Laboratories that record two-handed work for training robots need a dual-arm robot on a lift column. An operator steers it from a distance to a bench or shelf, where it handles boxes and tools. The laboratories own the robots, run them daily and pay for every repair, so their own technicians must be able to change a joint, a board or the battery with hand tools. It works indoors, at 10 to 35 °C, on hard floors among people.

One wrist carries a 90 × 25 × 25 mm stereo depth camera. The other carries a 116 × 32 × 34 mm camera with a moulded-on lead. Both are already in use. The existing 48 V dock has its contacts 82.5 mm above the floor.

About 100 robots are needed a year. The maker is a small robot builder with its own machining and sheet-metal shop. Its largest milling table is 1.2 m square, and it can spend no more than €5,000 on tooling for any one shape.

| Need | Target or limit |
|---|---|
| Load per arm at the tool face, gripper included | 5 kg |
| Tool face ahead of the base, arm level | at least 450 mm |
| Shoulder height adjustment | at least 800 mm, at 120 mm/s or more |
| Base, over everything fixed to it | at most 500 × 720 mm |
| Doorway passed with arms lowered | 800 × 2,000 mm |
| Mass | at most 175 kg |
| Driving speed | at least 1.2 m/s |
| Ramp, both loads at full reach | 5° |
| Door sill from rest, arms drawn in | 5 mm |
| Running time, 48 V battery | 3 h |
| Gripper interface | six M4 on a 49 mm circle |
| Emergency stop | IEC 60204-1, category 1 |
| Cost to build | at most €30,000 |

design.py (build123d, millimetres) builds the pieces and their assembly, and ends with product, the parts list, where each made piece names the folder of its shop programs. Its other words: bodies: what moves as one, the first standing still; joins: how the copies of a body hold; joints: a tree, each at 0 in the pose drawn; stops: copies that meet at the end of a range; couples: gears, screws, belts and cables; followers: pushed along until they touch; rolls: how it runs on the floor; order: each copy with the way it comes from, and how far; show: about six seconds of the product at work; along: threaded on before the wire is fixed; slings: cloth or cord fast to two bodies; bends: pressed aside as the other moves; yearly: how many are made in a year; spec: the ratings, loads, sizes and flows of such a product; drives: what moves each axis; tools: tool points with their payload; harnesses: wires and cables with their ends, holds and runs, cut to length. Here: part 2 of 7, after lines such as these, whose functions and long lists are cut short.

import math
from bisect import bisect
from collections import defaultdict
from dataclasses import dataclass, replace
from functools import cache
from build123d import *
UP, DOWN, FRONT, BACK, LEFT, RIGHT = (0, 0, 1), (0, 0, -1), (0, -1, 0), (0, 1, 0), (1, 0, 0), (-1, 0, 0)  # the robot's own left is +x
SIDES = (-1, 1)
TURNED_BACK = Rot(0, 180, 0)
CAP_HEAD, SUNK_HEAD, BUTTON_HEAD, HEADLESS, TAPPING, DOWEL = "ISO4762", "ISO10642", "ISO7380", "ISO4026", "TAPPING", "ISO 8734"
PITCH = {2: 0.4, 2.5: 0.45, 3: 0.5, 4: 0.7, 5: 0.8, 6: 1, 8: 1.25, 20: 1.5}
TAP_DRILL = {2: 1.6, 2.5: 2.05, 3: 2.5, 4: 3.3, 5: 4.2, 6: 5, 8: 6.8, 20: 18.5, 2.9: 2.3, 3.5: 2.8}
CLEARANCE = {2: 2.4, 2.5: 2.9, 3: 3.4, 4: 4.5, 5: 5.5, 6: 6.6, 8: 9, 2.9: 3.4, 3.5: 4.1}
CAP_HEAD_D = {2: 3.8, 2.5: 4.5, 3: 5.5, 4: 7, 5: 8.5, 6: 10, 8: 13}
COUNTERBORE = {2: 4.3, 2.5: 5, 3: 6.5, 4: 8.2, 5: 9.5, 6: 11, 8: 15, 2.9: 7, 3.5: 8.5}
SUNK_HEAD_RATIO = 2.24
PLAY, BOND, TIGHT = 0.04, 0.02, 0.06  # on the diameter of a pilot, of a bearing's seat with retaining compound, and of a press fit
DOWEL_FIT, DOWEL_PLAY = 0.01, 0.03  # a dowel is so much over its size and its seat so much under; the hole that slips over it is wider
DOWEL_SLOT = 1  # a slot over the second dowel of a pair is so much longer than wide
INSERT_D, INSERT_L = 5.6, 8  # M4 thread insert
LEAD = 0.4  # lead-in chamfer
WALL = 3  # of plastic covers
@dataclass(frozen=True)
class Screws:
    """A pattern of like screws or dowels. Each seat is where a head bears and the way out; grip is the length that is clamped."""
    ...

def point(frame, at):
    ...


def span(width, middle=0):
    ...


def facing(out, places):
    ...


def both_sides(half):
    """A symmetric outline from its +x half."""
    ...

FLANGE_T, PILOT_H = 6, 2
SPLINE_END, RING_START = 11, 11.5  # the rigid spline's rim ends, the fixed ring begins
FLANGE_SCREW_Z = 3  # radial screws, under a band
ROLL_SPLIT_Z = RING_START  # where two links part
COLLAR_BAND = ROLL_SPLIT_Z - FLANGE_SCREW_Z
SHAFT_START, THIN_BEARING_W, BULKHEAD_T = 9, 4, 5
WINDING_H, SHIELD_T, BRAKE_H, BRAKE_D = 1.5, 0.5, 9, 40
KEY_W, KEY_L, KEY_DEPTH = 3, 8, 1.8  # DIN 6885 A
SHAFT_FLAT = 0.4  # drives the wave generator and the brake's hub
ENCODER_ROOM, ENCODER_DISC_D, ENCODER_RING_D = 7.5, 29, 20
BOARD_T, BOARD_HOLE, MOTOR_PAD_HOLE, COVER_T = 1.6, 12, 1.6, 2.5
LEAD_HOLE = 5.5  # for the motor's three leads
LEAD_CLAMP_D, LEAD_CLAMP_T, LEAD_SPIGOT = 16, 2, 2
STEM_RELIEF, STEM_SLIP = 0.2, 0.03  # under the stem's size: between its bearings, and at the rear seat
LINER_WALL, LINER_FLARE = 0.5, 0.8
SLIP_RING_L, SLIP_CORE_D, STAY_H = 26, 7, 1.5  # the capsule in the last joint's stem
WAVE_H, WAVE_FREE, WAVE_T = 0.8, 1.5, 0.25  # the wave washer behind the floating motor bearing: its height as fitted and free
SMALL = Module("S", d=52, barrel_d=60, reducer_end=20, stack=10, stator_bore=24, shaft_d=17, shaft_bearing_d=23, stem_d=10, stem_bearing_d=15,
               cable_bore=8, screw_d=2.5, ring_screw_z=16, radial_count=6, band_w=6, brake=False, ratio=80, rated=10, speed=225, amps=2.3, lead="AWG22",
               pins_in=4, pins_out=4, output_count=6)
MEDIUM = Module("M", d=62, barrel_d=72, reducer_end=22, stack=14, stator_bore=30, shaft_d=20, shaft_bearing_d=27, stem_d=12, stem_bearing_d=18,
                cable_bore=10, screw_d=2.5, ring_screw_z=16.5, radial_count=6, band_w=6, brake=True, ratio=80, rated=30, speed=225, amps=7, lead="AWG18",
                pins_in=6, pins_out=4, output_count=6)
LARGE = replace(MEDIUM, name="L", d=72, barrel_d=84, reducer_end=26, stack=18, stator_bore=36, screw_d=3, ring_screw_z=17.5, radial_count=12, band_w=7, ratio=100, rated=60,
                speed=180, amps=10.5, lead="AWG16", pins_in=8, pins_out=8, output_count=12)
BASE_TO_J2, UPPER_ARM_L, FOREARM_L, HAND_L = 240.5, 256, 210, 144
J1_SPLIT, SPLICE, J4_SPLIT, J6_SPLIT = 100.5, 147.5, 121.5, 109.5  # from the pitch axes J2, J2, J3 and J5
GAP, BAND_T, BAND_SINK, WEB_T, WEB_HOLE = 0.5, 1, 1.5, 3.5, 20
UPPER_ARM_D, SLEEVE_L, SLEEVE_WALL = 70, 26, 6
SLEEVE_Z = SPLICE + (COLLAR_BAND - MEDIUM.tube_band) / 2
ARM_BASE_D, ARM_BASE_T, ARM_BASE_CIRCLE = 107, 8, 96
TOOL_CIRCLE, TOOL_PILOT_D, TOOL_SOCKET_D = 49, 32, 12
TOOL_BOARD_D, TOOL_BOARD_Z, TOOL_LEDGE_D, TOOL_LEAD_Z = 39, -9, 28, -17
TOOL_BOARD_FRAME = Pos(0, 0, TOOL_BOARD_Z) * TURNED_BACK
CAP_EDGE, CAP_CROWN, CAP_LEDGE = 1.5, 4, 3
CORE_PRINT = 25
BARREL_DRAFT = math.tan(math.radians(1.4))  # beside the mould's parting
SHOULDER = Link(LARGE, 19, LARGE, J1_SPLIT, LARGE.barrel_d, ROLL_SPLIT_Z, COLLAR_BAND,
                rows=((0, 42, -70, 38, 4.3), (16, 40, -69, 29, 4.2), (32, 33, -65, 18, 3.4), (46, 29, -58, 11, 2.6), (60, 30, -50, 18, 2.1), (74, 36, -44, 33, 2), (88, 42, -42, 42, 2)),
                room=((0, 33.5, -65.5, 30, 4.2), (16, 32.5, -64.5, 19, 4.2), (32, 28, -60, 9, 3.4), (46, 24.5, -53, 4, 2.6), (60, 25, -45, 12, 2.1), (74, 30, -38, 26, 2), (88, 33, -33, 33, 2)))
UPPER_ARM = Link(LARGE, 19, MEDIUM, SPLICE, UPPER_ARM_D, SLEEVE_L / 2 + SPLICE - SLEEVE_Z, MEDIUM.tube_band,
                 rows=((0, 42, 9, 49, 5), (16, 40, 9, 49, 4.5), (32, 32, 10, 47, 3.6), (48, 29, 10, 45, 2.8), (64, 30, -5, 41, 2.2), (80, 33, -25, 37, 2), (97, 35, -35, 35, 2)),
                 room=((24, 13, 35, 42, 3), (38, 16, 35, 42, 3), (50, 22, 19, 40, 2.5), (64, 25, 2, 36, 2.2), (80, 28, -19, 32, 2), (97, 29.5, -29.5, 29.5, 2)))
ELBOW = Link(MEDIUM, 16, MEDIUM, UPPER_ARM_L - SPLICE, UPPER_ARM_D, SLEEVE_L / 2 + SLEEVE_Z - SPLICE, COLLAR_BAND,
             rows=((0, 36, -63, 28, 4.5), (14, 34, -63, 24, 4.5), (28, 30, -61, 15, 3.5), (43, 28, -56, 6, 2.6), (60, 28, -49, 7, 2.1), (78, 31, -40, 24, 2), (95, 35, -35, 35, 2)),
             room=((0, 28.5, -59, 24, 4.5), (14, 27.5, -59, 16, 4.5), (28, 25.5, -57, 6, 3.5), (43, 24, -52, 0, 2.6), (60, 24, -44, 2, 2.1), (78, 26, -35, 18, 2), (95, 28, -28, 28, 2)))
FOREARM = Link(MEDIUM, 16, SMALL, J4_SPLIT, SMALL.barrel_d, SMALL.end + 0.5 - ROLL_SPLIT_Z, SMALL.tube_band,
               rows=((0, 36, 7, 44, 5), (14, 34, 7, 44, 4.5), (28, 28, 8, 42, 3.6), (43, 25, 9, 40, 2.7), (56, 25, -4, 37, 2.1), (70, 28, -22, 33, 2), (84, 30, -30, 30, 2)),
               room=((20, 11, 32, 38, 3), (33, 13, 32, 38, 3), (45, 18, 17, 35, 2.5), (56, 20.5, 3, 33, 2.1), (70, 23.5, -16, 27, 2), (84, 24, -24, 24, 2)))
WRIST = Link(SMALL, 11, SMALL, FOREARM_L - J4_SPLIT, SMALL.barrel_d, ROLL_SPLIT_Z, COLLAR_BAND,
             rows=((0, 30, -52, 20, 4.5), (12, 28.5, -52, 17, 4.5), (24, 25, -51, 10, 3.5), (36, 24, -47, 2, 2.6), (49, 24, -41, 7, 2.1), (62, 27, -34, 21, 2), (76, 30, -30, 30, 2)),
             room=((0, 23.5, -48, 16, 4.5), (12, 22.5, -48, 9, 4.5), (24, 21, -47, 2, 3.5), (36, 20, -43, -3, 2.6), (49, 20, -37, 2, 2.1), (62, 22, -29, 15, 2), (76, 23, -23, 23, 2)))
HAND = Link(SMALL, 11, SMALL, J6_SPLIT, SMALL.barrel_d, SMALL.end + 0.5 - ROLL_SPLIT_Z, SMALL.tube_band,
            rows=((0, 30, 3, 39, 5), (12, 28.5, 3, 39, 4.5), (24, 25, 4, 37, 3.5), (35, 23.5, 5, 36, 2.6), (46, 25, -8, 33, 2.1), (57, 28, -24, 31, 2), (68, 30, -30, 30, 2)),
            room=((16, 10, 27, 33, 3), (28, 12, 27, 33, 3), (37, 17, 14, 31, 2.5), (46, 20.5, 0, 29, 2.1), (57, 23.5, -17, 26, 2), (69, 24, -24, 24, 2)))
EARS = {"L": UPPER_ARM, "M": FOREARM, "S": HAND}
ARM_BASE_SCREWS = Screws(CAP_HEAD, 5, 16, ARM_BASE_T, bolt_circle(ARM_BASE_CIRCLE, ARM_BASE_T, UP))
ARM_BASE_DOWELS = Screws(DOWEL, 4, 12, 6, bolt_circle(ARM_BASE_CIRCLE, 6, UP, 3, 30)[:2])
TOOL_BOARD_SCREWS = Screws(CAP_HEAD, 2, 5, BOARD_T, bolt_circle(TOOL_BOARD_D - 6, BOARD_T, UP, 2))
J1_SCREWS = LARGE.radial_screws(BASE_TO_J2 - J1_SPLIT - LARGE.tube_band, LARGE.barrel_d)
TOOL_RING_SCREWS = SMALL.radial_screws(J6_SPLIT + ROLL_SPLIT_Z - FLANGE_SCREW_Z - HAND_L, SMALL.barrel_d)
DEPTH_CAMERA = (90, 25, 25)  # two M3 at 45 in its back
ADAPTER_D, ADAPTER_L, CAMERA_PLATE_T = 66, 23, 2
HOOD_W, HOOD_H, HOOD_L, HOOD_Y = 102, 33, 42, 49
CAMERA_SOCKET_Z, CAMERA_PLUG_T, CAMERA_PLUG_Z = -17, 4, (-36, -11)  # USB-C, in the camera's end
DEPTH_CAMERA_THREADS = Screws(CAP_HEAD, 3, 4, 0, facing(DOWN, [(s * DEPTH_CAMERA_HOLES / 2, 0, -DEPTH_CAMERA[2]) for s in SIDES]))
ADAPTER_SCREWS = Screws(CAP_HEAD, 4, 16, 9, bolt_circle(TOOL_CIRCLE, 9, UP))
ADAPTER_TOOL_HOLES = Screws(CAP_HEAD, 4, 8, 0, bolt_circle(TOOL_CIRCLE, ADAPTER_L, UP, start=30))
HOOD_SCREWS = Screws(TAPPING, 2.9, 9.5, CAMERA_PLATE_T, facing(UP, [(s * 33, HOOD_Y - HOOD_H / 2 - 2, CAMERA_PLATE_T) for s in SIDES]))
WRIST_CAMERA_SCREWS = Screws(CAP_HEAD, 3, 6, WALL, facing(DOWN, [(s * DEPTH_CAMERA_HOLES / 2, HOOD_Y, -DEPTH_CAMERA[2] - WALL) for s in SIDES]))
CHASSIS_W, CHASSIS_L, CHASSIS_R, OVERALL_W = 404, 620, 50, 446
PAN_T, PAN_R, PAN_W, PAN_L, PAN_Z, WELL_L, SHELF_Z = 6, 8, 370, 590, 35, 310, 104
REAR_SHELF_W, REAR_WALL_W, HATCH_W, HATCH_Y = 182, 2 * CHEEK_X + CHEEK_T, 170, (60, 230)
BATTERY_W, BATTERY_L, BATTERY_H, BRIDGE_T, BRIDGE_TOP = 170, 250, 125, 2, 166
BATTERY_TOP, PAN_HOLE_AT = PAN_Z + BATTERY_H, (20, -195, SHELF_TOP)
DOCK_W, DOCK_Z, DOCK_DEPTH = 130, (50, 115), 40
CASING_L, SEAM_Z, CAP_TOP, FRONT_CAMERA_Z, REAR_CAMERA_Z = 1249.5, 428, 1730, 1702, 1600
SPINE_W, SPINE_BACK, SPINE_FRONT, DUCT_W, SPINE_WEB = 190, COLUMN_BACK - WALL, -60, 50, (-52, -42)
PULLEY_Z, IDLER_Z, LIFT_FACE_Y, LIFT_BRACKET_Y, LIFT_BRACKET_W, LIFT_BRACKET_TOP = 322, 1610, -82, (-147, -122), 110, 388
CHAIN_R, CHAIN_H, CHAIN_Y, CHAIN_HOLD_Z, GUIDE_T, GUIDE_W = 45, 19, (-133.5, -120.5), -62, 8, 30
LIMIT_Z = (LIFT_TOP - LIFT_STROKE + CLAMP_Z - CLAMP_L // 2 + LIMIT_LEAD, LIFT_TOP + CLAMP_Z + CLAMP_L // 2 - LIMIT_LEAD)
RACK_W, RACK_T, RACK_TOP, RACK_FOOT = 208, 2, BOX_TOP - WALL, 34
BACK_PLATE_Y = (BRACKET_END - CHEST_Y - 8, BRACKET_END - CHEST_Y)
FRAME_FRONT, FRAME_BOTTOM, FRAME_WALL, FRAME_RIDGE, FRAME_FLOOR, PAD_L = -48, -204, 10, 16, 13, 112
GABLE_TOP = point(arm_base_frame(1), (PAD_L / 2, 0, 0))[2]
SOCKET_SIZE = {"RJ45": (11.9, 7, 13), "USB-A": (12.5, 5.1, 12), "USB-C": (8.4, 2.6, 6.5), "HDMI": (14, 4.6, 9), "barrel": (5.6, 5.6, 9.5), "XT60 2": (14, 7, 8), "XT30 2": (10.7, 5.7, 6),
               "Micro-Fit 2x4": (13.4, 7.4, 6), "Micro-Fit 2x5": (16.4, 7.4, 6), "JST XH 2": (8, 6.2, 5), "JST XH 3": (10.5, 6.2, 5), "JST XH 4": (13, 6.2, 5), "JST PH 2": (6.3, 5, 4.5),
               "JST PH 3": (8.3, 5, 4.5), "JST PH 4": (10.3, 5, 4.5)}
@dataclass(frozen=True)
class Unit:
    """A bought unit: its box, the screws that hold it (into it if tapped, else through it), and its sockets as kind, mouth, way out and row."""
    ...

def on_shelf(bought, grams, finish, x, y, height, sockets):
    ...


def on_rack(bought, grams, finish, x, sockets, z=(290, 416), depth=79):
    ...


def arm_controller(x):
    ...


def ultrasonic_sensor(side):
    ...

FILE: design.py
def limit_switch(z):
    screws = Screws(CAP_HEAD, 3, 30, 24, facing(FRONT, [(16, SPINE_WEB[0] - 24, z + s * 6) for s in SIDES]))
    return Unit("inductive proximity switch 12 V PNP, side face, 8 mm on all metals", 35, "blue plastic", ((0, 24), (SPINE_WEB[0] - 24, SPINE_WEB[0]), span(22, z)), screws, False,
                {"out": ("JST PH 3", (6, SPINE_WEB[0], z), BACK, UP)})


UNITS = {
    "Battery": Unit("nickel-based lithium battery 48 V 30 Ah, 13 cells in series, with BMS, charge gauge on RS485, thermistor and 30 A fuse, made up to 10.5 kg", 10500, "blue plastic", (span(BATTERY_W), span(BATTERY_L), (PAN_Z, BATTERY_TOP)),
                    Screws(SUNK_HEAD, 6, 16, PAN_T, facing(DOWN, [(sx * 65, sy * 100, PAN_Z - PAN_T) for sx in SIDES for sy in SIDES])), True,
                    {"out": ("XT60 2", (-20, 105, BATTERY_TOP), UP, LEFT), "charge": ("XT60 2", (8, 105, BATTERY_TOP), UP, LEFT),
                     "gauge": ("JST PH 3", (6, 119, BATTERY_TOP), UP, LEFT)}),
    "Fuse block": on_shelf("fuse block 48 V with minus bar: 20 A, 15 A, 5 A, 3 A", 180, "black plastic", (-30, 10), (165, 255), 30,
                           {"in": ("XT60 2", -10, 243), "wheels": ("XT30 2", -10, 225), "nav": ("XT30 2", -10, 208), "24": ("XT60 2", -10, 191), "12": ("XT30 2", -10, 174)}),
    "Wheel driver": on_shelf("two-channel hub motor driver 48 V 15 A, CAN, stop ramp, two safe-torque-off inputs, brake outputs, release input", 450, "black anodised aluminium", (-REAR_SHELF_W / 2, -35), (165, 285), 32,
                             {"power": ("XT30 2", -66, 250), "right": ("Micro-Fit 2x5", -79, 176), "left": ("Micro-Fit 2x5", -54, 176), "can": ("JST PH 2", -50, 272), "stop": ("JST XH 4", -66, 205),
                              "tow": ("JST XH 2", -52, 228)}),
    "Navigation computer": on_shelf("navigation computer 48 V 30 W with inertial unit", 700, "aluminium", (16, REAR_SHELF_W / 2), (165, 285), 36,
                                    {"power": ("XT30 2", 40, 232), "net": ("RJ45", 30, 200), "lidar": ("Micro-Fit 2x4", 56, 176), "camera": ("USB-A", 80, 176), "can": ("JST PH 2", 40, 272),
                                     "right": ("JST PH 4", 28, 174), "left": ("JST PH 4", 82, 205), "gauge": ("JST PH 3", 56, 212), "charger": ("JST XH 2", 76, 236)}),
    "Safety controller": on_shelf("safety controller 24 V 3 W: two-channel stop and contact edge inputs, monitored reset, relay feedback, timed outputs", 220, "yellow plastic", (-150, -60), (-260, -170), 26,
                                  {"link": ("Micro-Fit 2x5", -105, -195), "wheels": ("JST XH 4", -75, -195), "reset": ("JST XH 2", -70, -220), "edge": ("JST PH 2", -70, -245)}),
    "Charge switch": on_shelf("charge switch 48 V, two inputs with ideal diodes, 15 A fuse and signal contact, open unless a charger feeds it", 120, "black anodised aluminium", (75, 135), (-240, -170), 20,
                              {"in": ("XT30 2", 88, -225), "out": ("XT60 2", 88, -195), "socket": ("XT30 2", 122, -205), "state": ("JST XH 2", 108, -180)}),
    "Charging contacts": Unit("sprung charging contacts 48 V 20 A", 90, "brass", (span(72), (DOCK_DEPTH - 14 - CHASSIS_L / 2, DOCK_DEPTH - CHASSIS_L / 2), span(32, sum(DOCK_Z) / 2)),
                              Screws(CAP_HEAD, 3, 8, WALL, facing(BACK, [(s * 28, DOCK_DEPTH + WALL - CHASSIS_L / 2, sum(DOCK_Z) / 2) for s in SIDES])), True,
                              {"out": ("XT30 2", (10, DOCK_DEPTH - CHASSIS_L / 2, sum(DOCK_Z) / 2), BACK, LEFT)}),
    "Ultrasonic sensor": ultrasonic_sensor(-1),
    "Limit switch": limit_switch(LIMIT_Z[0]),
    "Rear camera": Unit("USB camera 2 MP 120 degrees", 20, "black plastic", (span(30), (SPINE_WEB[1], SPINE_BACK - 1), span(24, REAR_CAMERA_Z)),
                        Screws(CAP_HEAD, 3, 25, 20, facing(BACK, [(s * 10.5, SPINE_WEB[1] + 20, REAR_CAMERA_Z + 6) for s in SIDES])), False,
                        {"usb": ("JST PH 4", (0, -28, REAR_CAMERA_Z - 12), DOWN, LEFT)}),
    "Front camera": Unit("USB camera 2 MP 120 degrees, M12 lens", 20, "black plastic", (span(36), (-156, -144), span(22, FRONT_CAMERA_Z)),
                         Screws(TAPPING, 2.9, 19, 12, facing(BACK, [(s * 13, -144, FRONT_CAMERA_Z) for s in SIDES])), False, {"usb": ("JST PH 4", (0, -144, FRONT_CAMERA_Z), BACK, LEFT)}),
    "Converter 24 V": on_rack("two-way DC-DC converter 48 V to 24 V 840 W", 1300, "aluminium", (-102, -57), {"in": ("XT60 2", 305), "out": ("XT60 2", 400)}),
    "Brake chopper": replace(on_rack("brake chopper 27 V with 3.3 ohm resistor", 90, "aluminium", span(36), {}, (645, 699), 20), sockets={"bus": ("XT30 2", (-18, 14, 654), RIGHT, UP)}),
    "Converter 12 V": on_rack("DC-DC converter 48 V to 12 V 180 W with six fused outputs", 600, "aluminium", (-54, -24),
                              {"in": ("XT30 2", 299), "right": ("JST XH 2", 318), "left": ("JST XH 2", 334), "switch": ("JST XH 2", 350), "hub": ("JST XH 2", 366),
                               "computer": ("XT30 2", 385), "chest": ("XT30 2", 405)}),
    "Arm controller": arm_controller((-21, 7)),
    "Lower hub": on_rack("USB 3 hub, 7 ports, 12 V 3 A", 300, "black paint", (41, 68.3),
                         {"power": ("barrel", 302), "panel": ("USB-A", 324), "front": ("USB-A", 347), "rear": ("USB-A", 370), "up": ("USB-C", 402)}, (290, 415.6), 78.8),
    "Ethernet switch": on_rack("Ethernet switch, 5 ports, 12 V", 250, "dark grey paint", (72, 100),
                               {"power": ("JST XH 2", 298), "chassis": ("RJ45", 316), "right": ("RJ45", 338), "left": ("RJ45", 360), "panel": ("RJ45", 382), "computer": ("RJ45", 404)}),
    "Main computer": Unit("GPU computer 275 TOPS 64 GB with fan and Wi-Fi, 12 V 60 W", 870, "dark grey paint", ((-102, 8), (RACK_T, RACK_T + 72), (452, 562)),
                          Screws(BUTTON_HEAD, 4, 8, RACK_T, facing(FRONT, [(x, 0, z) for x in (-87, -7) for z in (467, 547)])), True,
                          {n: (by, (8, y, z), LEFT, UP) for n, (by, y, z) in {"power": ("barrel", 62, 464), "net": ("RJ45", 62, 488), "hub": ("USB-A", 62, 514), "video": ("HDMI", 62, 544),
                                                                              "panel": ("USB-A", 42, 544), "chest": ("USB-A", 24, 478), "head": ("USB-C", 24, 500), "voice": ("USB-A", 24, 522)}.items()}),
    "Chest hub": Unit("USB 3 hub board in a case, 4 ports, 12 V, with cable-drop compensation", 70, "black plastic", (span(70, -8), (BACK_PLATE_Y[0] - 20, BACK_PLATE_Y[0]), (-256, -214)),
                      Screws(CAP_HEAD, 3, 25, 20, facing(FRONT, [(x, BACK_PLATE_Y[0] - 20, -220) for x in (-38, 22)])), False,
                      {n: (by, (x, BACK_PLATE_Y[0] - 20, z), FRONT, LEFT) for n, (by, x, z) in {"up": ("USB-C", -30, -244), "servos": ("USB-A", 12, -244), "right": ("JST PH 4", -20, -222),
                                                                                                 "left": ("USB-A", 4, -222), "power": ("JST XH 2", -10, -244)}.items()}),
    "Servo adapter": Unit("USB adapter for serial-bus servos, 12 V", 25, "green plastic", ((34, 68), (BACK_PLATE_Y[0] - 15, BACK_PLATE_Y[0]), (-256, -214)),
                          Screws(CAP_HEAD, 3, 20, 15, facing(FRONT, [(x, BACK_PLATE_Y[0] - 15, -234) for x in (39, 63)])), False,
                          {n: (by, (x, BACK_PLATE_Y[0] - 15, z), FRONT, LEFT) for n, (by, x, z) in {"usb": ("USB-C", 57, -247), "power": ("JST XH 2", 44, -222), "bus": ("JST PH 3", 58, -222)}.items()}),
    "Voice module": Unit("voice module with microphones and speaker, USB", 120, "black plastic", (span(60), (-50, -20), (FRAME_BOTTOM - 42, FRAME_BOTTOM)),
                         Screws(CAP_HEAD, 3, 16, 10, facing(DOWN, [(s * 24, -38, FRAME_BOTTOM - 10) for s in SIDES])), False, {"usb": ("USB-C", (-30, -27, -230), RIGHT, UP)}),
}
SECOND_UNITS = {"Ultrasonic sensor": ultrasonic_sensor(1), "Limit switch": limit_switch(LIMIT_Z[1]), "Arm controller": arm_controller((10, 38))}

# cable tie mounts by the copy that carries them: the way out of its face, the cables' way, and the places for each harness
TIE_MOUNT_H = 4
TIE_MOUNTS = {
    "Cable bridge-1": (UP, BACK, {name: [(x, y, BRIDGE_TOP) for y in places] for name, x, *places in (
        ("lidar", 30, -100, 100), ("chassis camera", 58, -100, 85), ("charge", 14, -100, 30), ("start button", 0, -100, 0), ("wheel stop", -28, -100, 45), ("safety link", -58, -100, 85),
        ("right hub motor", -72, 105), ("left hub motor", 72, 105), ("charge socket", 72, -100, 20), ("charger signal", 44, -100, 0),
        ("right ultrasonic sensor", -44, 65), ("left ultrasonic sensor", 44, 65))}),
    "Spine-1": (BACK, UP, {name: [(x, SPINE_WEB[1], z) for z in range(first, top, 290)] for name, x, first, top in (
        ("low limit", -7, 470, LIMIT_Z[0]), ("high limit", -15, 530, LIMIT_Z[1]), ("rear camera", 7, 560, REAR_CAMERA_Z), ("front camera", 15, 530, REAR_CAMERA_Z))}),
    "Chain guide-1": (RIGHT, UP, {f"chain {kind}": [(LIFT_BRACKET_W / 2, y, z) for z in (500, 820)] for kind, y in zip(("power", "signals"), CHAIN_Y)}),
    "Lift bracket-1": (UP, FRONT, {f"lift {kind}": [(24 * s, -132, LIFT_BRACKET_TOP)] for kind, s in zip(("supply", "CAN"), SIDES)}),
    "Converter 24 V-1": (BACK, UP, {"safety link": [(-94, 81, 350)], "release button": [(-65, 81, 350)]}),
    "Rack-1": (BACK, DOWN, {"lift supply": [(22, RACK_T, 510)], "chain power": [(92, RACK_T, 510)]}),
    "Chest plate-1": (FRONT, DOWN, {"left camera": [(79, BACK_PLATE_Y[0], -120)]}),
    "Chest frame-1": (UP, (1, -1, 0), {"chain signals": [(-7, 42, GABLE_TOP)], "pan servo": [(8, -36, GABLE_TOP)]}),
}


# ================================================================ features
def outline(corners):
    """A face from corners (x, y) or (x, y, fillet radius)."""
    with BuildSketch(mode=Mode.PRIVATE) as sketch:
        flat = [c[:2] for c in corners]
        clockwise = sum(a[0] * b[1] - a[1] * b[0] for a, b in zip(flat, flat[1:] + flat[:1])) < 0
        Polygon(*(flat[::-1] if clockwise else flat), align=None)
        for x, y, r in (c for c in corners if len(c) == 3 and c[2]):
            fillet(sketch.vertices().sort_by_distance((x, y, 0))[0], r)
    return sketch.face()


def box_corners(u, v, r=0):
    return [(u[0], v[0], r), (u[1], v[0], r), (u[1], v[1], r), (u[0], v[1], r)]


def across(axis, at):
    """The sketch plane square to an axis: it shows (y, z), (x, z) or (x, y)."""
    return {"x": Plane.YZ.offset(at), "y": Plane.XZ.offset(-at), "z": Plane.XY.offset(at)}[axis]


def prism(shape, axis, ends, mode=Mode.ADD):
    """A face, or an outline's corners, extruded along an axis between two places."""
    face = outline(shape) if isinstance(shape, (list, tuple)) else shape
    return extrude(across(axis, min(ends)) * face, abs(ends[1] - ends[0]), dir=[float(axis == a) for a in "xyz"], mode=mode)


def block(x, y, z, r=0, axis="z", mode=Mode.ADD):
    """A box between pairs of places, with its edges along one axis rounded."""
    u, v, ends = {"x": (y, z, x), "y": (x, z, y), "z": (x, y, z)}[axis]
    return prism(box_corners(u, v, r), axis, ends, mode)


def rods(d, starts, way, length, mode=Mode.ADD):
    with Locations(*[Plane(at, z_dir=way) for at in starts]):
        Cylinder(d / 2, length, align=(Align.CENTER, Align.CENTER, Align.MIN), mode=mode)


def rod(d, start, way, length, mode=Mode.ADD):
    rods(d, [start], way, length, mode)


def turned(steps, places=(Location(),), mode=Mode.ADD):
    """A revolve about z from corners (diameter, z) or (diameter, z, chamfer), at each place."""
    corners = [Vector(s[0] / 2, s[1]) for s in steps]
    profile = []
    for k, (step, at) in enumerate(zip(steps, corners)):
        beside = (corners[k - 1], corners[(k + 1) % len(corners)])
        profile += [at + (other - at).normalized() * step[2] for other in beside] if len(step) == 3 else [at]
    solid = revolve(Plane.XZ * outline([(p.X, p.Y) for p in profile]), Axis.Z, mode=Mode.PRIVATE)
    add([place * solid.solid() for place in places], mode=mode)


def ring(outer, inner, z, lead=0, places=(Location(),), mode=Mode.ADD):
    edge = (lead,) if lead else ()
    turned([(inner, z[0], *edge), (outer, z[0], *edge), (outer, z[1], *edge), (inner, z[1], *edge)], places, mode)


def clear_for(screws, sink=0.0):
    """Clearance holes over the grip, with countersinks; sink is how deep the heads lie."""
    hole, floor = CLEARANCE[screws.d], -screws.grip - 0.3
    if screws.kind == SUNK_HEAD:
        head = SUNK_HEAD_RATIO * screws.d
        mouth = [(hole, (hole - head) / 2), (head + 2 * sink, sink)] if sink <= 3 else [(hole, (hole - head) / 2), (head + 0.2, 0.1), (head + 0.2, sink)]
    else:
        mouth = [(hole, 0), (COUNTERBORE[screws.d], 0), (COUNTERBORE[screws.d], sink)] if sink else [(hole, 0)]
    turned([(0, floor), (hole, floor), *mouth, (0, sink)], screws.planes, Mode.SUBTRACT)


def thread_end(screws):
    return screws.length + 1.5 * PITCH[screws.d] + 0.1


def tap_for(screws, through=0.0):
    """Tapped holes beyond the grip: blind with the drill's run-out, or through a wall. Tapping screws get a pilot hole."""
    core, top = TAP_DRILL[screws.d], 0.2 - screws.grip
    if screws.kind == TAPPING or through:
        d, floor = core if screws.kind == TAPPING else screws.d, -screws.grip - through - 0.3 if through else -screws.length - 1
        steps = [(0, floor), (d, floor), (d, top)]
    else:
        end = -thread_end(screws)
        floor = end - 1.5 * PITCH[screws.d] - 0.1
        steps = [(0, floor - 0.3 * core), (core, floor), (core, end), (screws.d, end), (screws.d, top)]
    turned([*steps, (0, top)], screws.planes, Mode.SUBTRACT)


def seat_for(dowels):
    """Blind reamed holes that hold dowels."""
    d, drill, floor, top = dowels.d - DOWEL_FIT, dowels.d - 0.2, -dowels.length, 0.2 - dowels.grip
    turned([(0, floor - 0.6 - 0.3 * drill), (drill, floor - 0.6), (drill, floor), (d, floor), (d, top), (0, top)], dowels.planes, Mode.SUBTRACT)


def slip_for(dowels, wall, play=DOWEL_PLAY):
    """Holes through a wall that goes over dowels."""
    d, floor, top = dowels.d + play, -dowels.grip - 0.3, wall - dowels.grip + 0.3
    turned([(0, floor), (d, floor), (d, top), (0, top)], dowels.planes, Mode.SUBTRACT)


def dowel_slot(dowels):
    """The mouth of the slot over the second dowel of a pair; it points at the first."""
    first, second = (plane.offset(-dowels.grip) for plane in dowels.planes)
    with BuildSketch(Plane(second.origin, x_dir=first.origin - second.origin, z_dir=second.z_dir), mode=Mode.PRIVATE) as mouth:
        SlotCenterToCenter(DOWEL_SLOT, dowels.d + DOWEL_PLAY)
    return mouth.sketch.face()


def hole_and_slot_for(dowels, wall):
    """A hole over the first dowel places the piece, and a slot over the second clocks it, however their distance scatters."""
    slip_for(replace(dowels, seats=dowels.seats[:1]), wall)
    extrude(dowel_slot(dowels), wall, dir=dowels.seats[1][1], mode=Mode.SUBTRACT)


def bosses_for(screws, d, length):
    """A boss behind the grip of each screw."""
    turned([(0, -screws.grip - length), (d, -screws.grip - length), (d, -screws.grip), (0, -screws.grip)], screws.planes)


def threads_of(*patterns):
    """The tapped holes of a bought unit."""
    return [{"male": False, "d": s.d, "pitch": PITCH[s.d], "from": point(p.location, (0, 0, -s.grip)), "to": point(p.location, (0, 0, -thread_end(s)))}
            for s in patterns for p in s.planes]


def half_section(z, half, y0, y1, n, n1=None, mid=None, side=1, draft=0.0):
    """One side of a rounded section from y0 to y1, widest at mid. Fullness n is 2 for an ellipse and 6 for nearly square; n1 holds beyond mid."""
    mid, steps, points = (y0 + y1) / 2 if mid is None else mid, 16, []
    for k in range(steps + 1):
        c, s = math.cos(k * math.pi / steps), abs(math.sin(k * math.pi / steps))
        power, depth = (n, mid - y0) if c > 0 else (n1 or n, y1 - mid)
        r = (abs(c) ** power + s ** power) ** (-1 / power)
        points.append(Vector(side * half * r * s if 0 < k < steps else 0, mid - (depth - draft * half * r * s) * r * c, z))
    ways = [Vector(way * side, draft, 0) * (half * math.pi / steps) for way in (1, -1)]
    return Edge.make_spline(points, ways, parameters=list(range(steps + 1)), scale=False)


def even(rows, count, level_ends=False):
    """Rows at even steps, on curves that pass through the given ones and never overshoot them."""
    rates = [[(v - u) / (b[0] - a[0]) for u, v in zip(a, b)] for a, b in zip(rows, rows[1:])]
    first, last = ([1] + [0] * (len(rows[0]) - 1),) * 2 if level_ends else (rates[0], rates[-1])
    slopes = [first, *([2 * p * q / (p + q) if p * q > 0 else 0 for p, q in zip(a, b)] for a, b in zip(rates, rates[1:])), last]
    places, out = [r[0] for r in rows], []
    for i in range(count):
        z = places[0] + i * (places[-1] - places[0]) / (count - 1)
        k = min(bisect(places, z), len(rates)) - 1
        h = places[k + 1] - places[k]
        t = (z - places[k]) / h
        out.append([(1 + 2 * t) * (1 - t) ** 2 * a + t * (1 - t) ** 2 * h * p + t * t * (3 - 2 * t) * b + t * t * (t - 1) * h * q
                    for a, b, p, q in zip(rows[k], rows[k + 1], slopes[k], slopes[k + 1])])
    return out


def lofted(rows, count=16, level_ends=False, draft=0.0):
    """A smooth solid along z through the rows' sections."""
    return Solid.make_loft([Wire([half_section(*row, side=s, draft=draft) for s in SIDES]) for row in even(rows, count, level_ends)])


def folded(path, t, r):
    """The section of a sheet of thickness t that lies left of a path, bent at its corners to an inside radius r."""
    points = [Vector(*p) for p in path]
    ways = [(b - a).normalized() for a, b in zip(points, points[1:])]
    near, far = [], []
    for at, a, b in zip(points, ways[:1] + ways, ways + ways[-1:]):
        turn = a.cross(b).Z
        other = at + Vector(-a.Y - b.Y, a.X + b.X) * (t / (1 + a.dot(b)))
        bent = abs(turn) > 1e-6
        near.append((at.X, at.Y, bent * (r + t * (turn > 0))))
        far.append((other.X, other.Y, bent * (r + t * (turn < 0))))
    return near + far[::-1]


# ================================================================ standard parts
@cache
def make_screw(kind, d, length):
    with BuildPart() as screw:
        shank = [(0, -length), (d, -length, 0.12 * d)]
        if kind == CAP_HEAD:
            top, key = d, {2: 1.5, 2.5: 2, 3: 2.5, 4: 3, 5: 4, 6: 5, 8: 6}[d]
            turned([*shank, (d, 0), (CAP_HEAD_D[d], 0), (CAP_HEAD_D[d], top, 0.1 * d), (0, top)])
        elif kind == HEADLESS:
            top, key = 0, d / 2
            turned([*shank, (d, top, 0.12 * d), (0, top)])
        elif kind == TAPPING:
            top, key = 0.8 * d, 0
            turned([(0, -length), (0.2 * d, -length), (d, 0.8 * d - length), (d, 0), (1.9 * d, 0), (1.9 * d, top, 0.3 * d), (0, top)])
        else:
            top, key = 0.55 * d * (kind == BUTTON_HEAD), {2: 1.3, 2.5: 1.5, 3: 2, 4: 2.5, 5: 3, 6: 4, 8: 5}[d]
            head = [(d, 0), (1.9 * d, 0), (1.9 * d, 0.15 * d), (d, top)] if top else [(d, (1 - SUNK_HEAD_RATIO) * d / 2), (SUNK_HEAD_RATIO * d, 0)]
            turned([*shank, *head, (0, top)])
        with BuildSketch(Plane.XY.offset(top)):
            if key:
                RegularPolygon(key / 2, 6, major_radius=False)
            else:
                Rectangle(d, 0.25 * d)
                Rectangle(0.25 * d, d)
        extrude(amount=-0.45 * d, mode=Mode.SUBTRACT)
    return screw.part


@cache
def make_dowel(d, length):
    with BuildPart() as pin:
        turned([(0, -length), (d + DOWEL_FIT, -length, LEAD), (d + DOWEL_FIT, 0, LEAD), (0, 0)])
    return pin.part


@cache
def make_thread_insert():
    with BuildPart() as insert:
        ring(INSERT_D + TIGHT, 4, (0, INSERT_L))
    return insert.part


@cache
def make_bearing_ring(bore, outside, width, outer):
    parting, play = bore + 0.4 * (outside - bore), 0.1 * outer
    with BuildPart() as race:
        ring(*((outside, parting + play) if outer else (parting, bore - 0.01)), (0, width))  # a light press on its shaft
        ring(parting + 1 + play, parting, span(width / 3 + play, width / 2), mode=Mode.SUBTRACT if outer else Mode.ADD)
    return race.part


@cache
def make_o_ring(bore, cord=1):
    with BuildPart() as seal:
        Torus((bore + cord) / 2, cord / 2)
    return seal.part


# ================================================================ joint modules
@cache
def make_output_flange(m):
    """Carries the next link; its hollow stem takes the leads back through the motor. Only the front bearing's seat is tight."""
    with BuildPart() as flange:
        pilot, hub, relief, slip = m.stator_d - PLAY, m.stem_d + 1.6, m.stem_d - STEM_RELIEF, m.stem_d - STEM_SLIP
        front, rear = SHAFT_START + THIN_BEARING_W, m.shaft_end - THIN_BEARING_W - 0.5
        turned([(m.cable_bore, 0, LEAD), (m.d - PLAY, 0, LEAD), (m.d - PLAY, FLANGE_T, LEAD), (pilot, FLANGE_T), (pilot, FLANGE_T + PILOT_H, LEAD), (hub, FLANGE_T + PILOT_H),
                (hub, SHAFT_START), (m.stem_d, SHAFT_START), (m.stem_d, front), (slip, front + 1), (relief, front + 1), (relief, rear), (slip, rear), (slip, m.stem_end, 0.3),
                (m.cable_bore, m.stem_end, 0.3)])
        clear_for(m.spline_screws, FLANGE_T - m.spline_screws.grip)
        tap_for(m.output_screws)
        seat_for(m.output_dowels)
        tap_for(m.radial_screws(FLANGE_SCREW_Z, m.barrel_d))
    return flange.part


@cache
def make_front_housing(m):
    with BuildPart() as housing:
        nose, pilot, seat = m.reducer_end - PILOT_H, m.stator_d - PLAY, m.stator_start - THIN_BEARING_W
        turned([(m.shaft_bearing_d - 2, nose + 0.2, 0.3), (pilot, nose + 0.2, LEAD), (pilot, m.reducer_end), (m.body_d, m.reducer_end, LEAD), (m.body_d, m.front_end, 0.3),
                (m.stator_d, m.front_end, LEAD), (m.stator_d, m.stator_start), (m.shaft_bearing_d + BOND, m.stator_start, 0.3), (m.shaft_bearing_d + BOND, seat), (m.shaft_bearing_d - 2, seat)])
        clear_for(m.reducer_screws, m.front_end - m.reducer_end - m.reducer_screws.grip)
        tap_for(m.rear_screws)
    return housing.part


@cache
def make_rear_housing(m):
    with BuildPart() as housing:
        pilot, seat = m.stator_d - PLAY, m.rear_start + THIN_BEARING_W
        turned([(m.shaft_bearing_d + BOND, m.rear_start, 0.3), (pilot, m.rear_start, LEAD), (pilot, m.front_end), (m.body_d, m.front_end, 0.3), (m.body_d, m.board, 0.3),
                (m.stator_d, m.board, 0.3), (m.stator_d, m.chamber), (m.shaft_bearing_d - 2, m.chamber), (m.shaft_bearing_d - 2, seat), (m.shaft_bearing_d + BOND, seat)])
        rod(LEAD_HOLE, (1 - m.lead_r, 0, m.rear_start), UP, BULKHEAD_T, Mode.SUBTRACT)
        clear_for(m.rear_screws, m.board - m.front_end - m.rear_screws.grip)
        tap_for(m.cover_screws)
        if m.brake:
            tap_for(m.brake_screws, BULKHEAD_T)
    return housing.part


@cache
def make_module_cover(m):
    """Clamps the board's rim, and leaves its sockets open."""
    with BuildPart() as cover:
        ring(m.body_d, m.stator_d, (m.end - COVER_T, m.end))
        clear_for(m.cover_screws)
    return cover.part


def key_plane(m):
    return Plane((m.shaft_d / 2 - KEY_DEPTH, 0, m.rotor_start + m.stack / 2), x_dir=UP, z_dir=(1, 0, 0))


@cache
def make_motor_shaft(m):
    with BuildPart() as shaft:
        bore, collar, front, rear = m.stem_d + 1, m.shaft_d + 2, SHAFT_START + THIN_BEARING_W, m.shaft_end - THIN_BEARING_W
        seat, relief = m.stem_bearing_d + BOND, m.stem_bearing_d - 1.6
        turned([(seat, SHAFT_START, 0.3), (m.shaft_d, SHAFT_START, 0.3), (m.shaft_d, m.stator_start), (collar, m.stator_start), (collar, m.rotor_start),
                (m.shaft_d, m.rotor_start), (m.shaft_d, m.shaft_end, 0.3), (seat, m.shaft_end, 0.3), (seat, rear), (relief, rear), (bore, rear - 1),
                (bore, front + 1), (relief, front), (seat, front)])
        for flat in m.flats:
            block((m.shaft_d / 2 - SHAFT_FLAT, m.shaft_d), span(m.shaft_d), flat, mode=Mode.SUBTRACT)
        with BuildSketch(key_plane(m)):
            SlotOverall(KEY_L, KEY_W)
        extrude(amount=KEY_W, mode=Mode.SUBTRACT)
    return shaft.part


@cache
def make_key():
    with BuildPart() as key:
        with BuildSketch():
            SlotOverall(KEY_L, KEY_W)
        extrude(amount=KEY_W)
    return key.part


@cache
def make_rotor_spacer(m):
    with BuildPart() as spacer:
        outer, inner, length = m.shaft_d + 2.2, m.shaft_d + 0.1, m.rear_bearing - m.rotor_end
        turned([(inner, 0, 0.2), (outer, 0, 0.2), (outer, length), (inner, length)])
    return spacer.part


@cache
def make_wave_washer(m):
    """Preloads the motor's bearings. It is drawn as fitted, with its crests on z = 0."""
    d, rise = m.shaft_bearing_d - 0.2, WAVE_H - WAVE_T
    wave = both_sides([(0.1 * d, 0), (0.38 * d, -rise), (0.6 * d, -rise)])
    with BuildPart() as washer:
        prism([*sorted(wave), *[(x, z - WAVE_T) for x, z in sorted(wave, reverse=True)]], "y", span(2 * d))
        ring(d, d - 3, (-2 * WAVE_H, WAVE_H), mode=Mode.INTERSECT)
    return washer.part


@cache
def make_shield(m):
    """Keeps the motor's field from the encoders."""
    with BuildPart() as shield:
        with BuildSketch():
            Circle(m.stator_d / 2 - 0.5)
            Circle(m.shaft_bearing_d / 2 + 0.5, mode=Mode.SUBTRACT)
            with Locations((1 - m.lead_r - m.d / 4, 0)):
                SlotCenterToCenter(m.d / 2, LEAD_HOLE, mode=Mode.SUBTRACT)
        extrude(amount=SHIELD_T)
    return shield.part


@cache
def make_lead_clamp(m):
    """Power and signals leave the stem by separate bores in it. They are pressed in from the side, wire by wire, and sit a little tight."""
    with BuildPart() as clamp:
        spigot, top = m.cable_bore - 0.3, LEAD_CLAMP_T + LEAD_SPIGOT
        turned([(0, 0), (LEAD_CLAMP_D, 0), (LEAD_CLAMP_D, LEAD_CLAMP_T), (spigot, LEAD_CLAMP_T), (spigot, top), (0, top)])
        for kind, (x, y, d) in m.lead_seats.items():
            rod(d, (x, y, 0), UP, top, Mode.SUBTRACT)
            if kind != "signals":  # these go in through the camera's seat
                block(span(1.1, x), sorted((y, math.copysign(LEAD_CLAMP_D, y))), (0, top), mode=Mode.SUBTRACT)
    return clamp.part


@cache
def make_stem_liner(m):
    """The leads twist together over its whole length; its flared end stands above the board."""
    outer, inner, flare = m.cable_bore - PLAY, m.cable_bore - 2 * LINER_WALL, 2 * LINER_FLARE
    with BuildPart() as liner:
        turned([(inner, LEAD_SPIGOT), (outer, LEAD_SPIGOT), (outer, m.mouth - 1.5, 0.7), (outer + flare, m.mouth - LINER_WALL), (inner + flare, m.mouth), (inner, m.mouth - 1.2, 0.9)])
    return liner.part


def slip_ring_drum(play):
    start, end = SMALL.stem_end - SLIP_RING_L + 2 - play, SMALL.stem_end - 3 + play
    return [(0, start), (5 + play, start), (5 + play, end), (4 + play, end)]


@cache
def make_slip_ring_case():
    d, start = SMALL.cable_bore - 0.1, SMALL.stem_end - SLIP_RING_L
    with BuildPart() as case:
        drum = slip_ring_drum(0.1)
        turned([(0, start), (d, start, LEAD), (d, SMALL.stem_end), (drum[-1][0], SMALL.stem_end), *reversed(drum)])
    return case.part


@cache
def make_slip_ring_core():
    with BuildPart() as core:
        drum, head = slip_ring_drum(0), SMALL.stem_end + GAP
        turned([*drum, (drum[-1][0], head), (SLIP_CORE_D, head), (SLIP_CORE_D, SMALL.mouth, 0.3), (0, SMALL.mouth)])
    return core.part


@cache
def make_slip_ring_stay():
    """Set with silicone in the board's hole, it keeps the slip ring's core from turning and lets it float."""
    top, bore, spigot, rim = SMALL.board + BOARD_T, SLIP_CORE_D + 0.3, BOARD_HOLE - 0.3, BOARD_HOLE + 1
    with BuildPart() as stay:
        turned([(bore, SMALL.board, 0.3), (spigot, SMALL.board, 0.3), (spigot, top), (rim, top), (rim, SMALL.mouth, 0.3), (bore, SMALL.mouth)])
    return stay.part


@cache
def make_driver_board(m):
    with BuildPart() as board:
        with BuildSketch():
            Circle(m.body_d / 2)
            Circle(BOARD_HOLE / 2, mode=Mode.SUBTRACT)
            with Locations(*[at[:2] for at, _ in m.cover_screws.seats]):
                Circle(1.1, mode=Mode.SUBTRACT)
            if m.brake:  # for the motor's leads
                with Locations((0.25 - m.lead_r, 0)), GridLocations(0, 4.6, 1, 3):
                    Circle(MOTOR_PAD_HOLE / 2, mode=Mode.SUBTRACT)
        extrude(amount=BOARD_T)
    return board.part


@cache
def make_rigid_spline(m):
    """The reducer's output: the rigid spline with the crossed-roller bearing's inner ring."""
    with BuildPart() as spline:
        d, floor, end = m.stator_d, FLANGE_T + PILOT_H + 0.2, m.reducer_end - PILOT_H - 0.7
        turned([(d + 2.6, FLANGE_T), (m.body_d, FLANGE_T), (m.body_d, SPLINE_END), (d + 1, SPLINE_END), (d + 1, end), (d - 4, end), (d - 4, floor), (d, floor),
                (d, FLANGE_T + 0.8), (d + 2.6, FLANGE_T + 0.8)])
        tap_for(m.spline_screws, SPLINE_END - FLANGE_T)
    return spline.part


@cache
def make_flexspline(m):
    """The reducer's fixed part: the hat-shaped flexspline with the crossed-roller bearing's outer ring."""
    with BuildPart() as spline:
        d, end, brim = m.stator_d, m.reducer_end, m.reducer_end - PILOT_H
        turned([(d + 1.1, RING_START), (m.d - PLAY, RING_START), (m.d - PLAY, end, LEAD), (d + 2.6, end), (d + 2.6, end - 0.8), (d, end - 0.8), (d, brim), (d - 5, brim),
                (d - 5, SHAFT_START), (d - 4.1, SHAFT_START), (d - 4.1, brim - 0.5), (d + 1.1, brim - 0.5)])
        screws = m.reducer_screws
        rods(screws.d, [(x, y, end) for (x, y, _), _ in screws.seats], DOWN, thread_end(screws) - screws.grip + 0.5, Mode.SUBTRACT)
        tap_for(m.radial_screws(m.ring_screw_z, m.barrel_d), 6.4)
    return spline.part


def flatted_hub(m, d, z):
    ring(d, m.shaft_d + PLAY, z)
    block(((m.shaft_d + PLAY) / 2 - SHAFT_FLAT, m.shaft_d / 2 + 0.5), span(7), z)


@cache
def make_wave_generator(m):
    with BuildPart() as cam:
        flatted_hub(m, m.stator_d - 5.1, (SHAFT_START + 0.5, m.flats[0][1]))
    return cam.part


@cache
def make_stator(m):
    with BuildPart() as stator:
        d, coil = m.stator_d - PLAY, m.stator_bore + 2
        turned([(coil, m.stator_start), (d, m.stator_start, LEAD), (d, m.rotor_end), (d - 2, m.rotor_end), (d - 2, m.stator_end), (coil, m.stator_end),
                (m.stator_bore, m.rotor_end), (m.stator_bore, m.rotor_start)])
    return stator.part


@cache
def make_rotor(m):
    with BuildPart() as rotor:
        ring(m.stator_bore - 0.6, m.shaft_d + PLAY, (m.rotor_start, m.rotor_end))
        block((0, m.shaft_d / 2 - KEY_DEPTH + KEY_W + 0.2), span(KEY_W + 0.02), (m.rotor_start, m.rotor_end), mode=Mode.SUBTRACT)
    return rotor.part


@cache
def make_shaft_seal(m):
    with BuildPart() as seal:
        ring(m.shaft_bearing_d - 2 + TIGHT, m.shaft_d, (0, 2))
    return seal.part


@cache
def make_brake_magnet():
    """Coil, springs and plates of the spring-applied brake; it stands on z = 0."""
    with BuildPart() as magnet:
        ring(BRAKE_D, MEDIUM.shaft_d + 3.4, (0, BRAKE_H - 0.5))
        ring(29, 0.1, (1.4, 2.6), mode=Mode.SUBTRACT)
        rod(LEAD_HOLE + 1, (1 - MEDIUM.lead_r, 0, 0), UP, BRAKE_H, Mode.SUBTRACT)
        clear_for(MEDIUM.brake_screws.moved(Pos(0, 0, -MEDIUM.chamber)), 3)
    return magnet.part

@cache
def make_brake_disc():
    with BuildPart() as disc:
        flatted_hub(MEDIUM, MEDIUM.shaft_d + 3, (0.5, BRAKE_H - 1))
        ring(28.6, MEDIUM.shaft_d + 1, (1.5, 2.5))
    return disc.part


@cache
def make_encoder_disc(m):
    with BuildPart() as disc:
        turned([(m.shaft_d + PLAY, 0), (ENCODER_DISC_D, 0), (ENCODER_DISC_D, 5), (ENCODER_RING_D + 3, 5), (ENCODER_RING_D + 3, 2.7), (m.shaft_d + PLAY, 2.7)])
    return disc.part


@cache
def make_encoder_ring(m):
    with BuildPart() as magnet:
        ring(ENCODER_RING_D, m.stem_d + PLAY, (-1.7, 0))
    return magnet.part


# ================================================================ arms
@cache
def link_body(rows, end, draft=0.0):
    """A loft through the rows, straight from the last one to the end; if it starts on the pitch axis, a half barrel closes it there."""
    with BuildPart(mode=Mode.PRIVATE) as body:
        add(lofted([*rows, (end, *rows[-1][1:])], round((end - rows[0][0]) / 6), True, draft))
        if rows[0][0] == 0:
            side = half_section(*rows[0], draft=draft)
            revolve(Face(Wire([side, Edge.make_line(side @ 1, side @ 0)])), Axis.Y, 180)
    return body.part


def band_groove(d, width, z):
    ring(d + 2, d - 2 * BAND_T, span(width, z), mode=Mode.SUBTRACT)


def round_end(k):
    """The bore, band groove and radial screw holes in a link's round end."""
    floor = k.length - k.seat
    turned([(0, floor), (k.roll.d, floor), (k.roll.d, k.end - LEAD), (k.roll.d + 2 * LEAD, k.end), (0, k.end)], mode=Mode.SUBTRACT)
    rebate = k.band * (k.band != COLLAR_BAND)  # a tube's band seat is open to its end
    band_groove(k.tube_d, k.roll.band_w + rebate, k.length - k.band + rebate / 2)
    clear_for(k.tube_screws, BAND_SINK)


@cache
def barrel_link(k):
    """From a collar on the joint before, to the barrel that holds a pitch module."""
    m, at = k.pitch, [k.pitch_frame]
    with BuildPart() as link:
        add(link_body(k.rows, k.end, BARREL_DRAFT))
        turned([(0, -30), (m.relief_d, -30), (m.relief_d, m.rebate), (0, m.rebate)], at, Mode.SUBTRACT)
        turned([(0, RING_START), (m.barrel_d - 2 * BAND_T, RING_START), (m.barrel_d - 2 * BAND_T, m.rebate), (0, m.rebate)], at)
        add(link_body(k.room, k.length + CORE_PRINT), mode=Mode.SUBTRACT)
        turned([(0, RING_START), (m.d + 2 * LEAD, RING_START), (m.d, RING_START + LEAD), (m.d, m.end + 0.5), (0, m.end + 0.5)], at, Mode.SUBTRACT)
        clear_for(m.barrel_screws.moved(k.pitch_frame), BAND_SINK)
        round_end(k)
    return link.part


@cache
def ear_link(k):
    """From the ear on a pitch module's output flange, to a tube."""
    m, at, seat = k.pitch, [k.pitch_frame], k.output - k.cap_seat
    face, chamber = RING_START - GAP, m.d - 2 * CAP_LEDGE
    with BuildPart() as link:
        add(link_body(k.rows, k.end))
        add(link_body(k.room, k.length + CORE_PRINT), mode=Mode.SUBTRACT)
        turned([(0, seat - 10), (m.d + 0.4, seat - 10), (m.d + 0.4, seat), (chamber, seat), (chamber, -WEB_T), (WEB_HOLE, -WEB_T, 1), (WEB_HOLE, 0), (m.d, 0),
                (m.d, face, LEAD), (m.ear_relief_d, face), (m.ear_relief_d, face + 25), (0, face + 25)], at, Mode.SUBTRACT)
        clear_for(m.output_screws.moved(k.pitch_frame))
        slip_for(m.output_dowels.moved(TURNED_BACK * k.pitch_frame), WEB_T)
        tap_for(k.cap_screws, WEB_T)
        round_end(k)
    return link.part


def make_shoulder():
    return barrel_link(SHOULDER)


def make_upper_arm():
    return ear_link(UPPER_ARM)


def make_elbow():
    return barrel_link(ELBOW)


def make_forearm():
    return ear_link(FOREARM)


def make_wrist():
    return barrel_link(WRIST)


def make_hand():
    return ear_link(HAND)


@cache
def make_joint_cap(m):
    """A black dome over an ear's screws and leads; z = 0 is its seat."""
    k, r = EARS[m.name], m.d / 2
    screws = k.cap_screws.moved(cap_frame(k).inverse())
    skirt = r - CAP_LEDGE - 0.2
    with BuildPart() as cap:
        with BuildSketch(Plane.XZ):
            with BuildLine():
                TangentArc((0, CAP_CROWN), (r, CAP_EDGE), tangent=(1, 0))
                Polyline((r, CAP_EDGE), (r, 0), (skirt, 0), (skirt, -1), (skirt - LEAD, -1.5), (skirt - 1.5, -1.5), (skirt - 1.5, 0.6))
                TangentArc((0, CAP_CROWN - 1.6), (skirt - 1.5, 0.6), tangent=(1, 0))
                Line((0, CAP_CROWN - 1.6), (0, CAP_CROWN))
            make_face()
        revolve()
        floor = k.output + WEB_T - k.cap_seat
        rods(6.6, [(x, y, floor) for (x, y, _), _ in screws.seats], UP, CAP_EDGE + 0.4 - floor)
        clear_for(screws, CAP_CROWN)
    return cap.part


def cap_frame(k):
    return Location(Plane((0, k.cap_seat, 0), x_dir=(1, 0, 0), z_dir=(0, 1, 0)))


@cache
def make_band(d, width):
    with BuildPart() as band:
        ring(d + 0.4, d - 2 * BAND_T, span(width - 0.2))
    return band.part


@cache
def make_arm_base():
    end = BASE_TO_J2 - J1_SPLIT - GAP / 2
    seat, spigot = end + GAP / 2 + ROLL_SPLIT_Z - LARGE.end - 0.5, LARGE.barrel_d - 2 * BAND_T
    step = end + GAP / 2 - LARGE.tube_band - LARGE.band_w / 2 - 0.5
    with BuildPart() as base:
        turned([(LARGE.d - 4, 0, 1), (ARM_BASE_D, 0, 0.5), (ARM_BASE_D, ARM_BASE_T, 0.5), (LARGE.barrel_d, ARM_BASE_T, 1), (LARGE.barrel_d, step),
                (spigot, step), (spigot, end, LEAD), (LARGE.d, end, LEAD), (LARGE.d, seat), (LARGE.d - 4, seat)])
        clear_for(ARM_BASE_SCREWS)
        hole_and_slot_for(ARM_BASE_DOWELS, ARM_BASE_T)
        clear_for(J1_SCREWS, BAND_SINK)
    return base.part


SPLICE_SCREWS = [UPPER_ARM.tube_screws.moved(Pos(0, 0, z - SLEEVE_Z)) for z in (0, MEDIUM.tube_band + COLLAR_BAND)]


@cache
def make_splice_sleeve():
    with BuildPart() as sleeve:
        ring(MEDIUM.d - PLAY, MEDIUM.d - 2 * SLEEVE_WALL, span(SLEEVE_L), 0.5)
        for screws in SPLICE_SCREWS:
            tap_for(screws, SLEEVE_WALL)
    return sleeve.part


@cache
def make_tool_flange():
    """Six M4 on a 49 circle, a pilot recess, and the tool socket in the middle."""
    start, seat = J6_SPLIT + GAP / 2 - HAND_L, J6_SPLIT + ROLL_SPLIT_Z - HAND_L
    with BuildPart() as flange:
        turned([(SMALL.d, start, LEAD), (SMALL.barrel_d, start, LEAD), (SMALL.barrel_d, 0, 1), (TOOL_PILOT_D, 0, LEAD), (TOOL_PILOT_D, -2), (TOOL_SOCKET_D, -2, 0.3),
                (TOOL_SOCKET_D, -6), (TOOL_LEDGE_D, -6), (TOOL_LEDGE_D, TOOL_BOARD_Z), (TOOL_BOARD_D + 1, TOOL_BOARD_Z), (TOOL_BOARD_D + 1, seat, LEAD), (SMALL.d, seat)])
        band_groove(SMALL.barrel_d, SMALL.band_w, TOOL_RING_SCREWS.seats[0][0][2])
        clear_for(TOOL_RING_SCREWS, BAND_SINK)
        tap_for(ADAPTER_SCREWS)
        tap_for(TOOL_BOARD_SCREWS.moved(TOOL_BOARD_FRAME))
        rod(4.5, (0, 0, TOOL_LEAD_Z), BACK, SMALL.barrel_d, Mode.SUBTRACT)  # for a wrist camera's lead
    return flange.part


@cache
def make_tool_socket():
    with BuildPart() as socket:
        turned([(0, TOOL_BOARD_Z), (TOOL_SOCKET_D - PLAY, TOOL_BOARD_Z, LEAD), (TOOL_SOCKET_D - PLAY, -2), (15, -2), (15, -0.5), (8, -0.5), (8, -5), (0, -5)])
    return socket.part


@cache
def make_tool_board():
    with BuildPart() as board:
        rod(TOOL_BOARD_D, (0, 0, 0), UP, BOARD_T)
        rods(2.2, [at for at, _ in TOOL_BOARD_SCREWS.seats], DOWN, BOARD_T, Mode.SUBTRACT)
    return board.part


def make_camera_plate():
    """Lies between tool flange and adapter, and frames the wrist camera's face."""
    with BuildPart() as plate:
        with BuildSketch():
            add(outline(both_sides([(22, 10), (HOOD_W / 2, HOOD_Y - HOOD_H / 2, 10), (HOOD_W / 2, HOOD_Y + HOOD_H / 2, 12)])))
            Circle(ADAPTER_D / 2 - 1)
            Circle(TOOL_PILOT_D / 2, mode=Mode.SUBTRACT)
            with Locations((0, HOOD_Y)):
                SlotOverall(DEPTH_CAMERA[0] - 4, DEPTH_CAMERA[1] - 4, mode=Mode.SUBTRACT)
        extrude(amount=CAMERA_PLATE_T)
        clear_for(ADAPTER_SCREWS)
        clear_for(HOOD_SCREWS)
    return plate.part


def make_camera_adapter():
    """Repeats the tool flange's face beyond the camera."""
    with BuildPart() as adapter:
        pilot = TOOL_PILOT_D - 0.1
        turned([(24, -1.5, LEAD), (pilot, -1.5, LEAD), (pilot, CAMERA_PLATE_T), (SMALL.barrel_d, CAMERA_PLATE_T), (SMALL.barrel_d, 6), (ADAPTER_D, 9), (ADAPTER_D, ADAPTER_L, 1),
                (TOOL_PILOT_D, ADAPTER_L, LEAD), (TOOL_PILOT_D, ADAPTER_L - 2), (24, ADAPTER_L - 2)])
        clear_for(ADAPTER_SCREWS, ADAPTER_L - ADAPTER_SCREWS.grip)
        tap_for(ADAPTER_TOOL_HOLES)
    return adapter.part


def make_camera_hood():
    w, h, depth = DEPTH_CAMERA
    with BuildPart() as hood:
        block(span(HOOD_W), span(HOOD_H, HOOD_Y), (-HOOD_L, 0), 12)
        fillet(hood.edges().group_by(Axis.Z)[0], 4)
        bosses_for(HOOD_SCREWS, 8, 14)
        block(span(w + 0.6), span(h + 0.6, HOOD_Y), (-depth, 0), 10, mode=Mode.SUBTRACT)
        block(span(30), (HOOD_Y - HOOD_H, HOOD_Y), (WALL - HOOD_L, -depth), mode=Mode.SUBTRACT)  # room for the lead and its plug
        block(span(8), (HOOD_Y - HOOD_H, HOOD_Y), (-depth, -5), mode=Mode.SUBTRACT)
        block((-15, w / 2 - 2), (HOOD_Y - 13, HOOD_Y - 5), (WALL - HOOD_L, -depth), mode=Mode.SUBTRACT)
        block((w / 2 - 14, w / 2 + CAMERA_PLUG_T + 0.3), span(11, HOOD_Y), (CAMERA_PLUG_Z[0] - 1, 0), mode=Mode.SUBTRACT)
        front = HOOD_Y + HOOD_H / 2
        block(span(76), (front - 0.6, front), (-33, -9), 5, "y", Mode.SUBTRACT)  # a sunken field with cooling flutes
        for z in (-15, -21, -27):
            block(span(64), (front - 1.4, front), span(2, z), mode=Mode.SUBTRACT)
        with BuildPart(mode=Mode.SUBTRACT):  # the seam of its back
            block(span(HOOD_W + 2), span(HOOD_H + 2, HOOD_Y), span(1, 5 - HOOD_L))
            block(span(HOOD_W - 1), span(HOOD_H - 1, HOOD_Y), span(1, 5 - HOOD_L), 11.5, mode=Mode.SUBTRACT)
        tap_for(HOOD_SCREWS)
        clear_for(WRIST_CAMERA_SCREWS, HOOD_L)
    return hood.part


@cache
def make_depth_camera():
    """It looks along +z from z = 0."""
    w, h, depth = DEPTH_CAMERA
    with BuildPart() as camera:
        block(span(w), span(h), (-depth, 0), 11)
        block(span(w - 3), span(h - 3), (-1, 0), 9.5, mode=Mode.SUBTRACT)
        tap_for(DEPTH_CAMERA_THREADS)
        row, across_row, deep = SOCKET_SIZE["USB-C"]
        block((w / 2 - deep, w / 2), span(across_row), span(row, CAMERA_SOCKET_Z), mode=Mode.SUBTRACT)
    return camera.part


@cache
def make_camera_plug():
    """A flat angled plug in a depth camera's socket; its lead leaves behind the camera."""
    end, (row, across_row, deep) = DEPTH_CAMERA[0] / 2, SOCKET_SIZE["USB-C"]
    with BuildPart() as plug_body:
        block((end, end + CAMERA_PLUG_T), span(9), CAMERA_PLUG_Z, 1)
        block((end - deep, end), span(across_row), span(row, CAMERA_SOCKET_Z))
    return plug_body.part
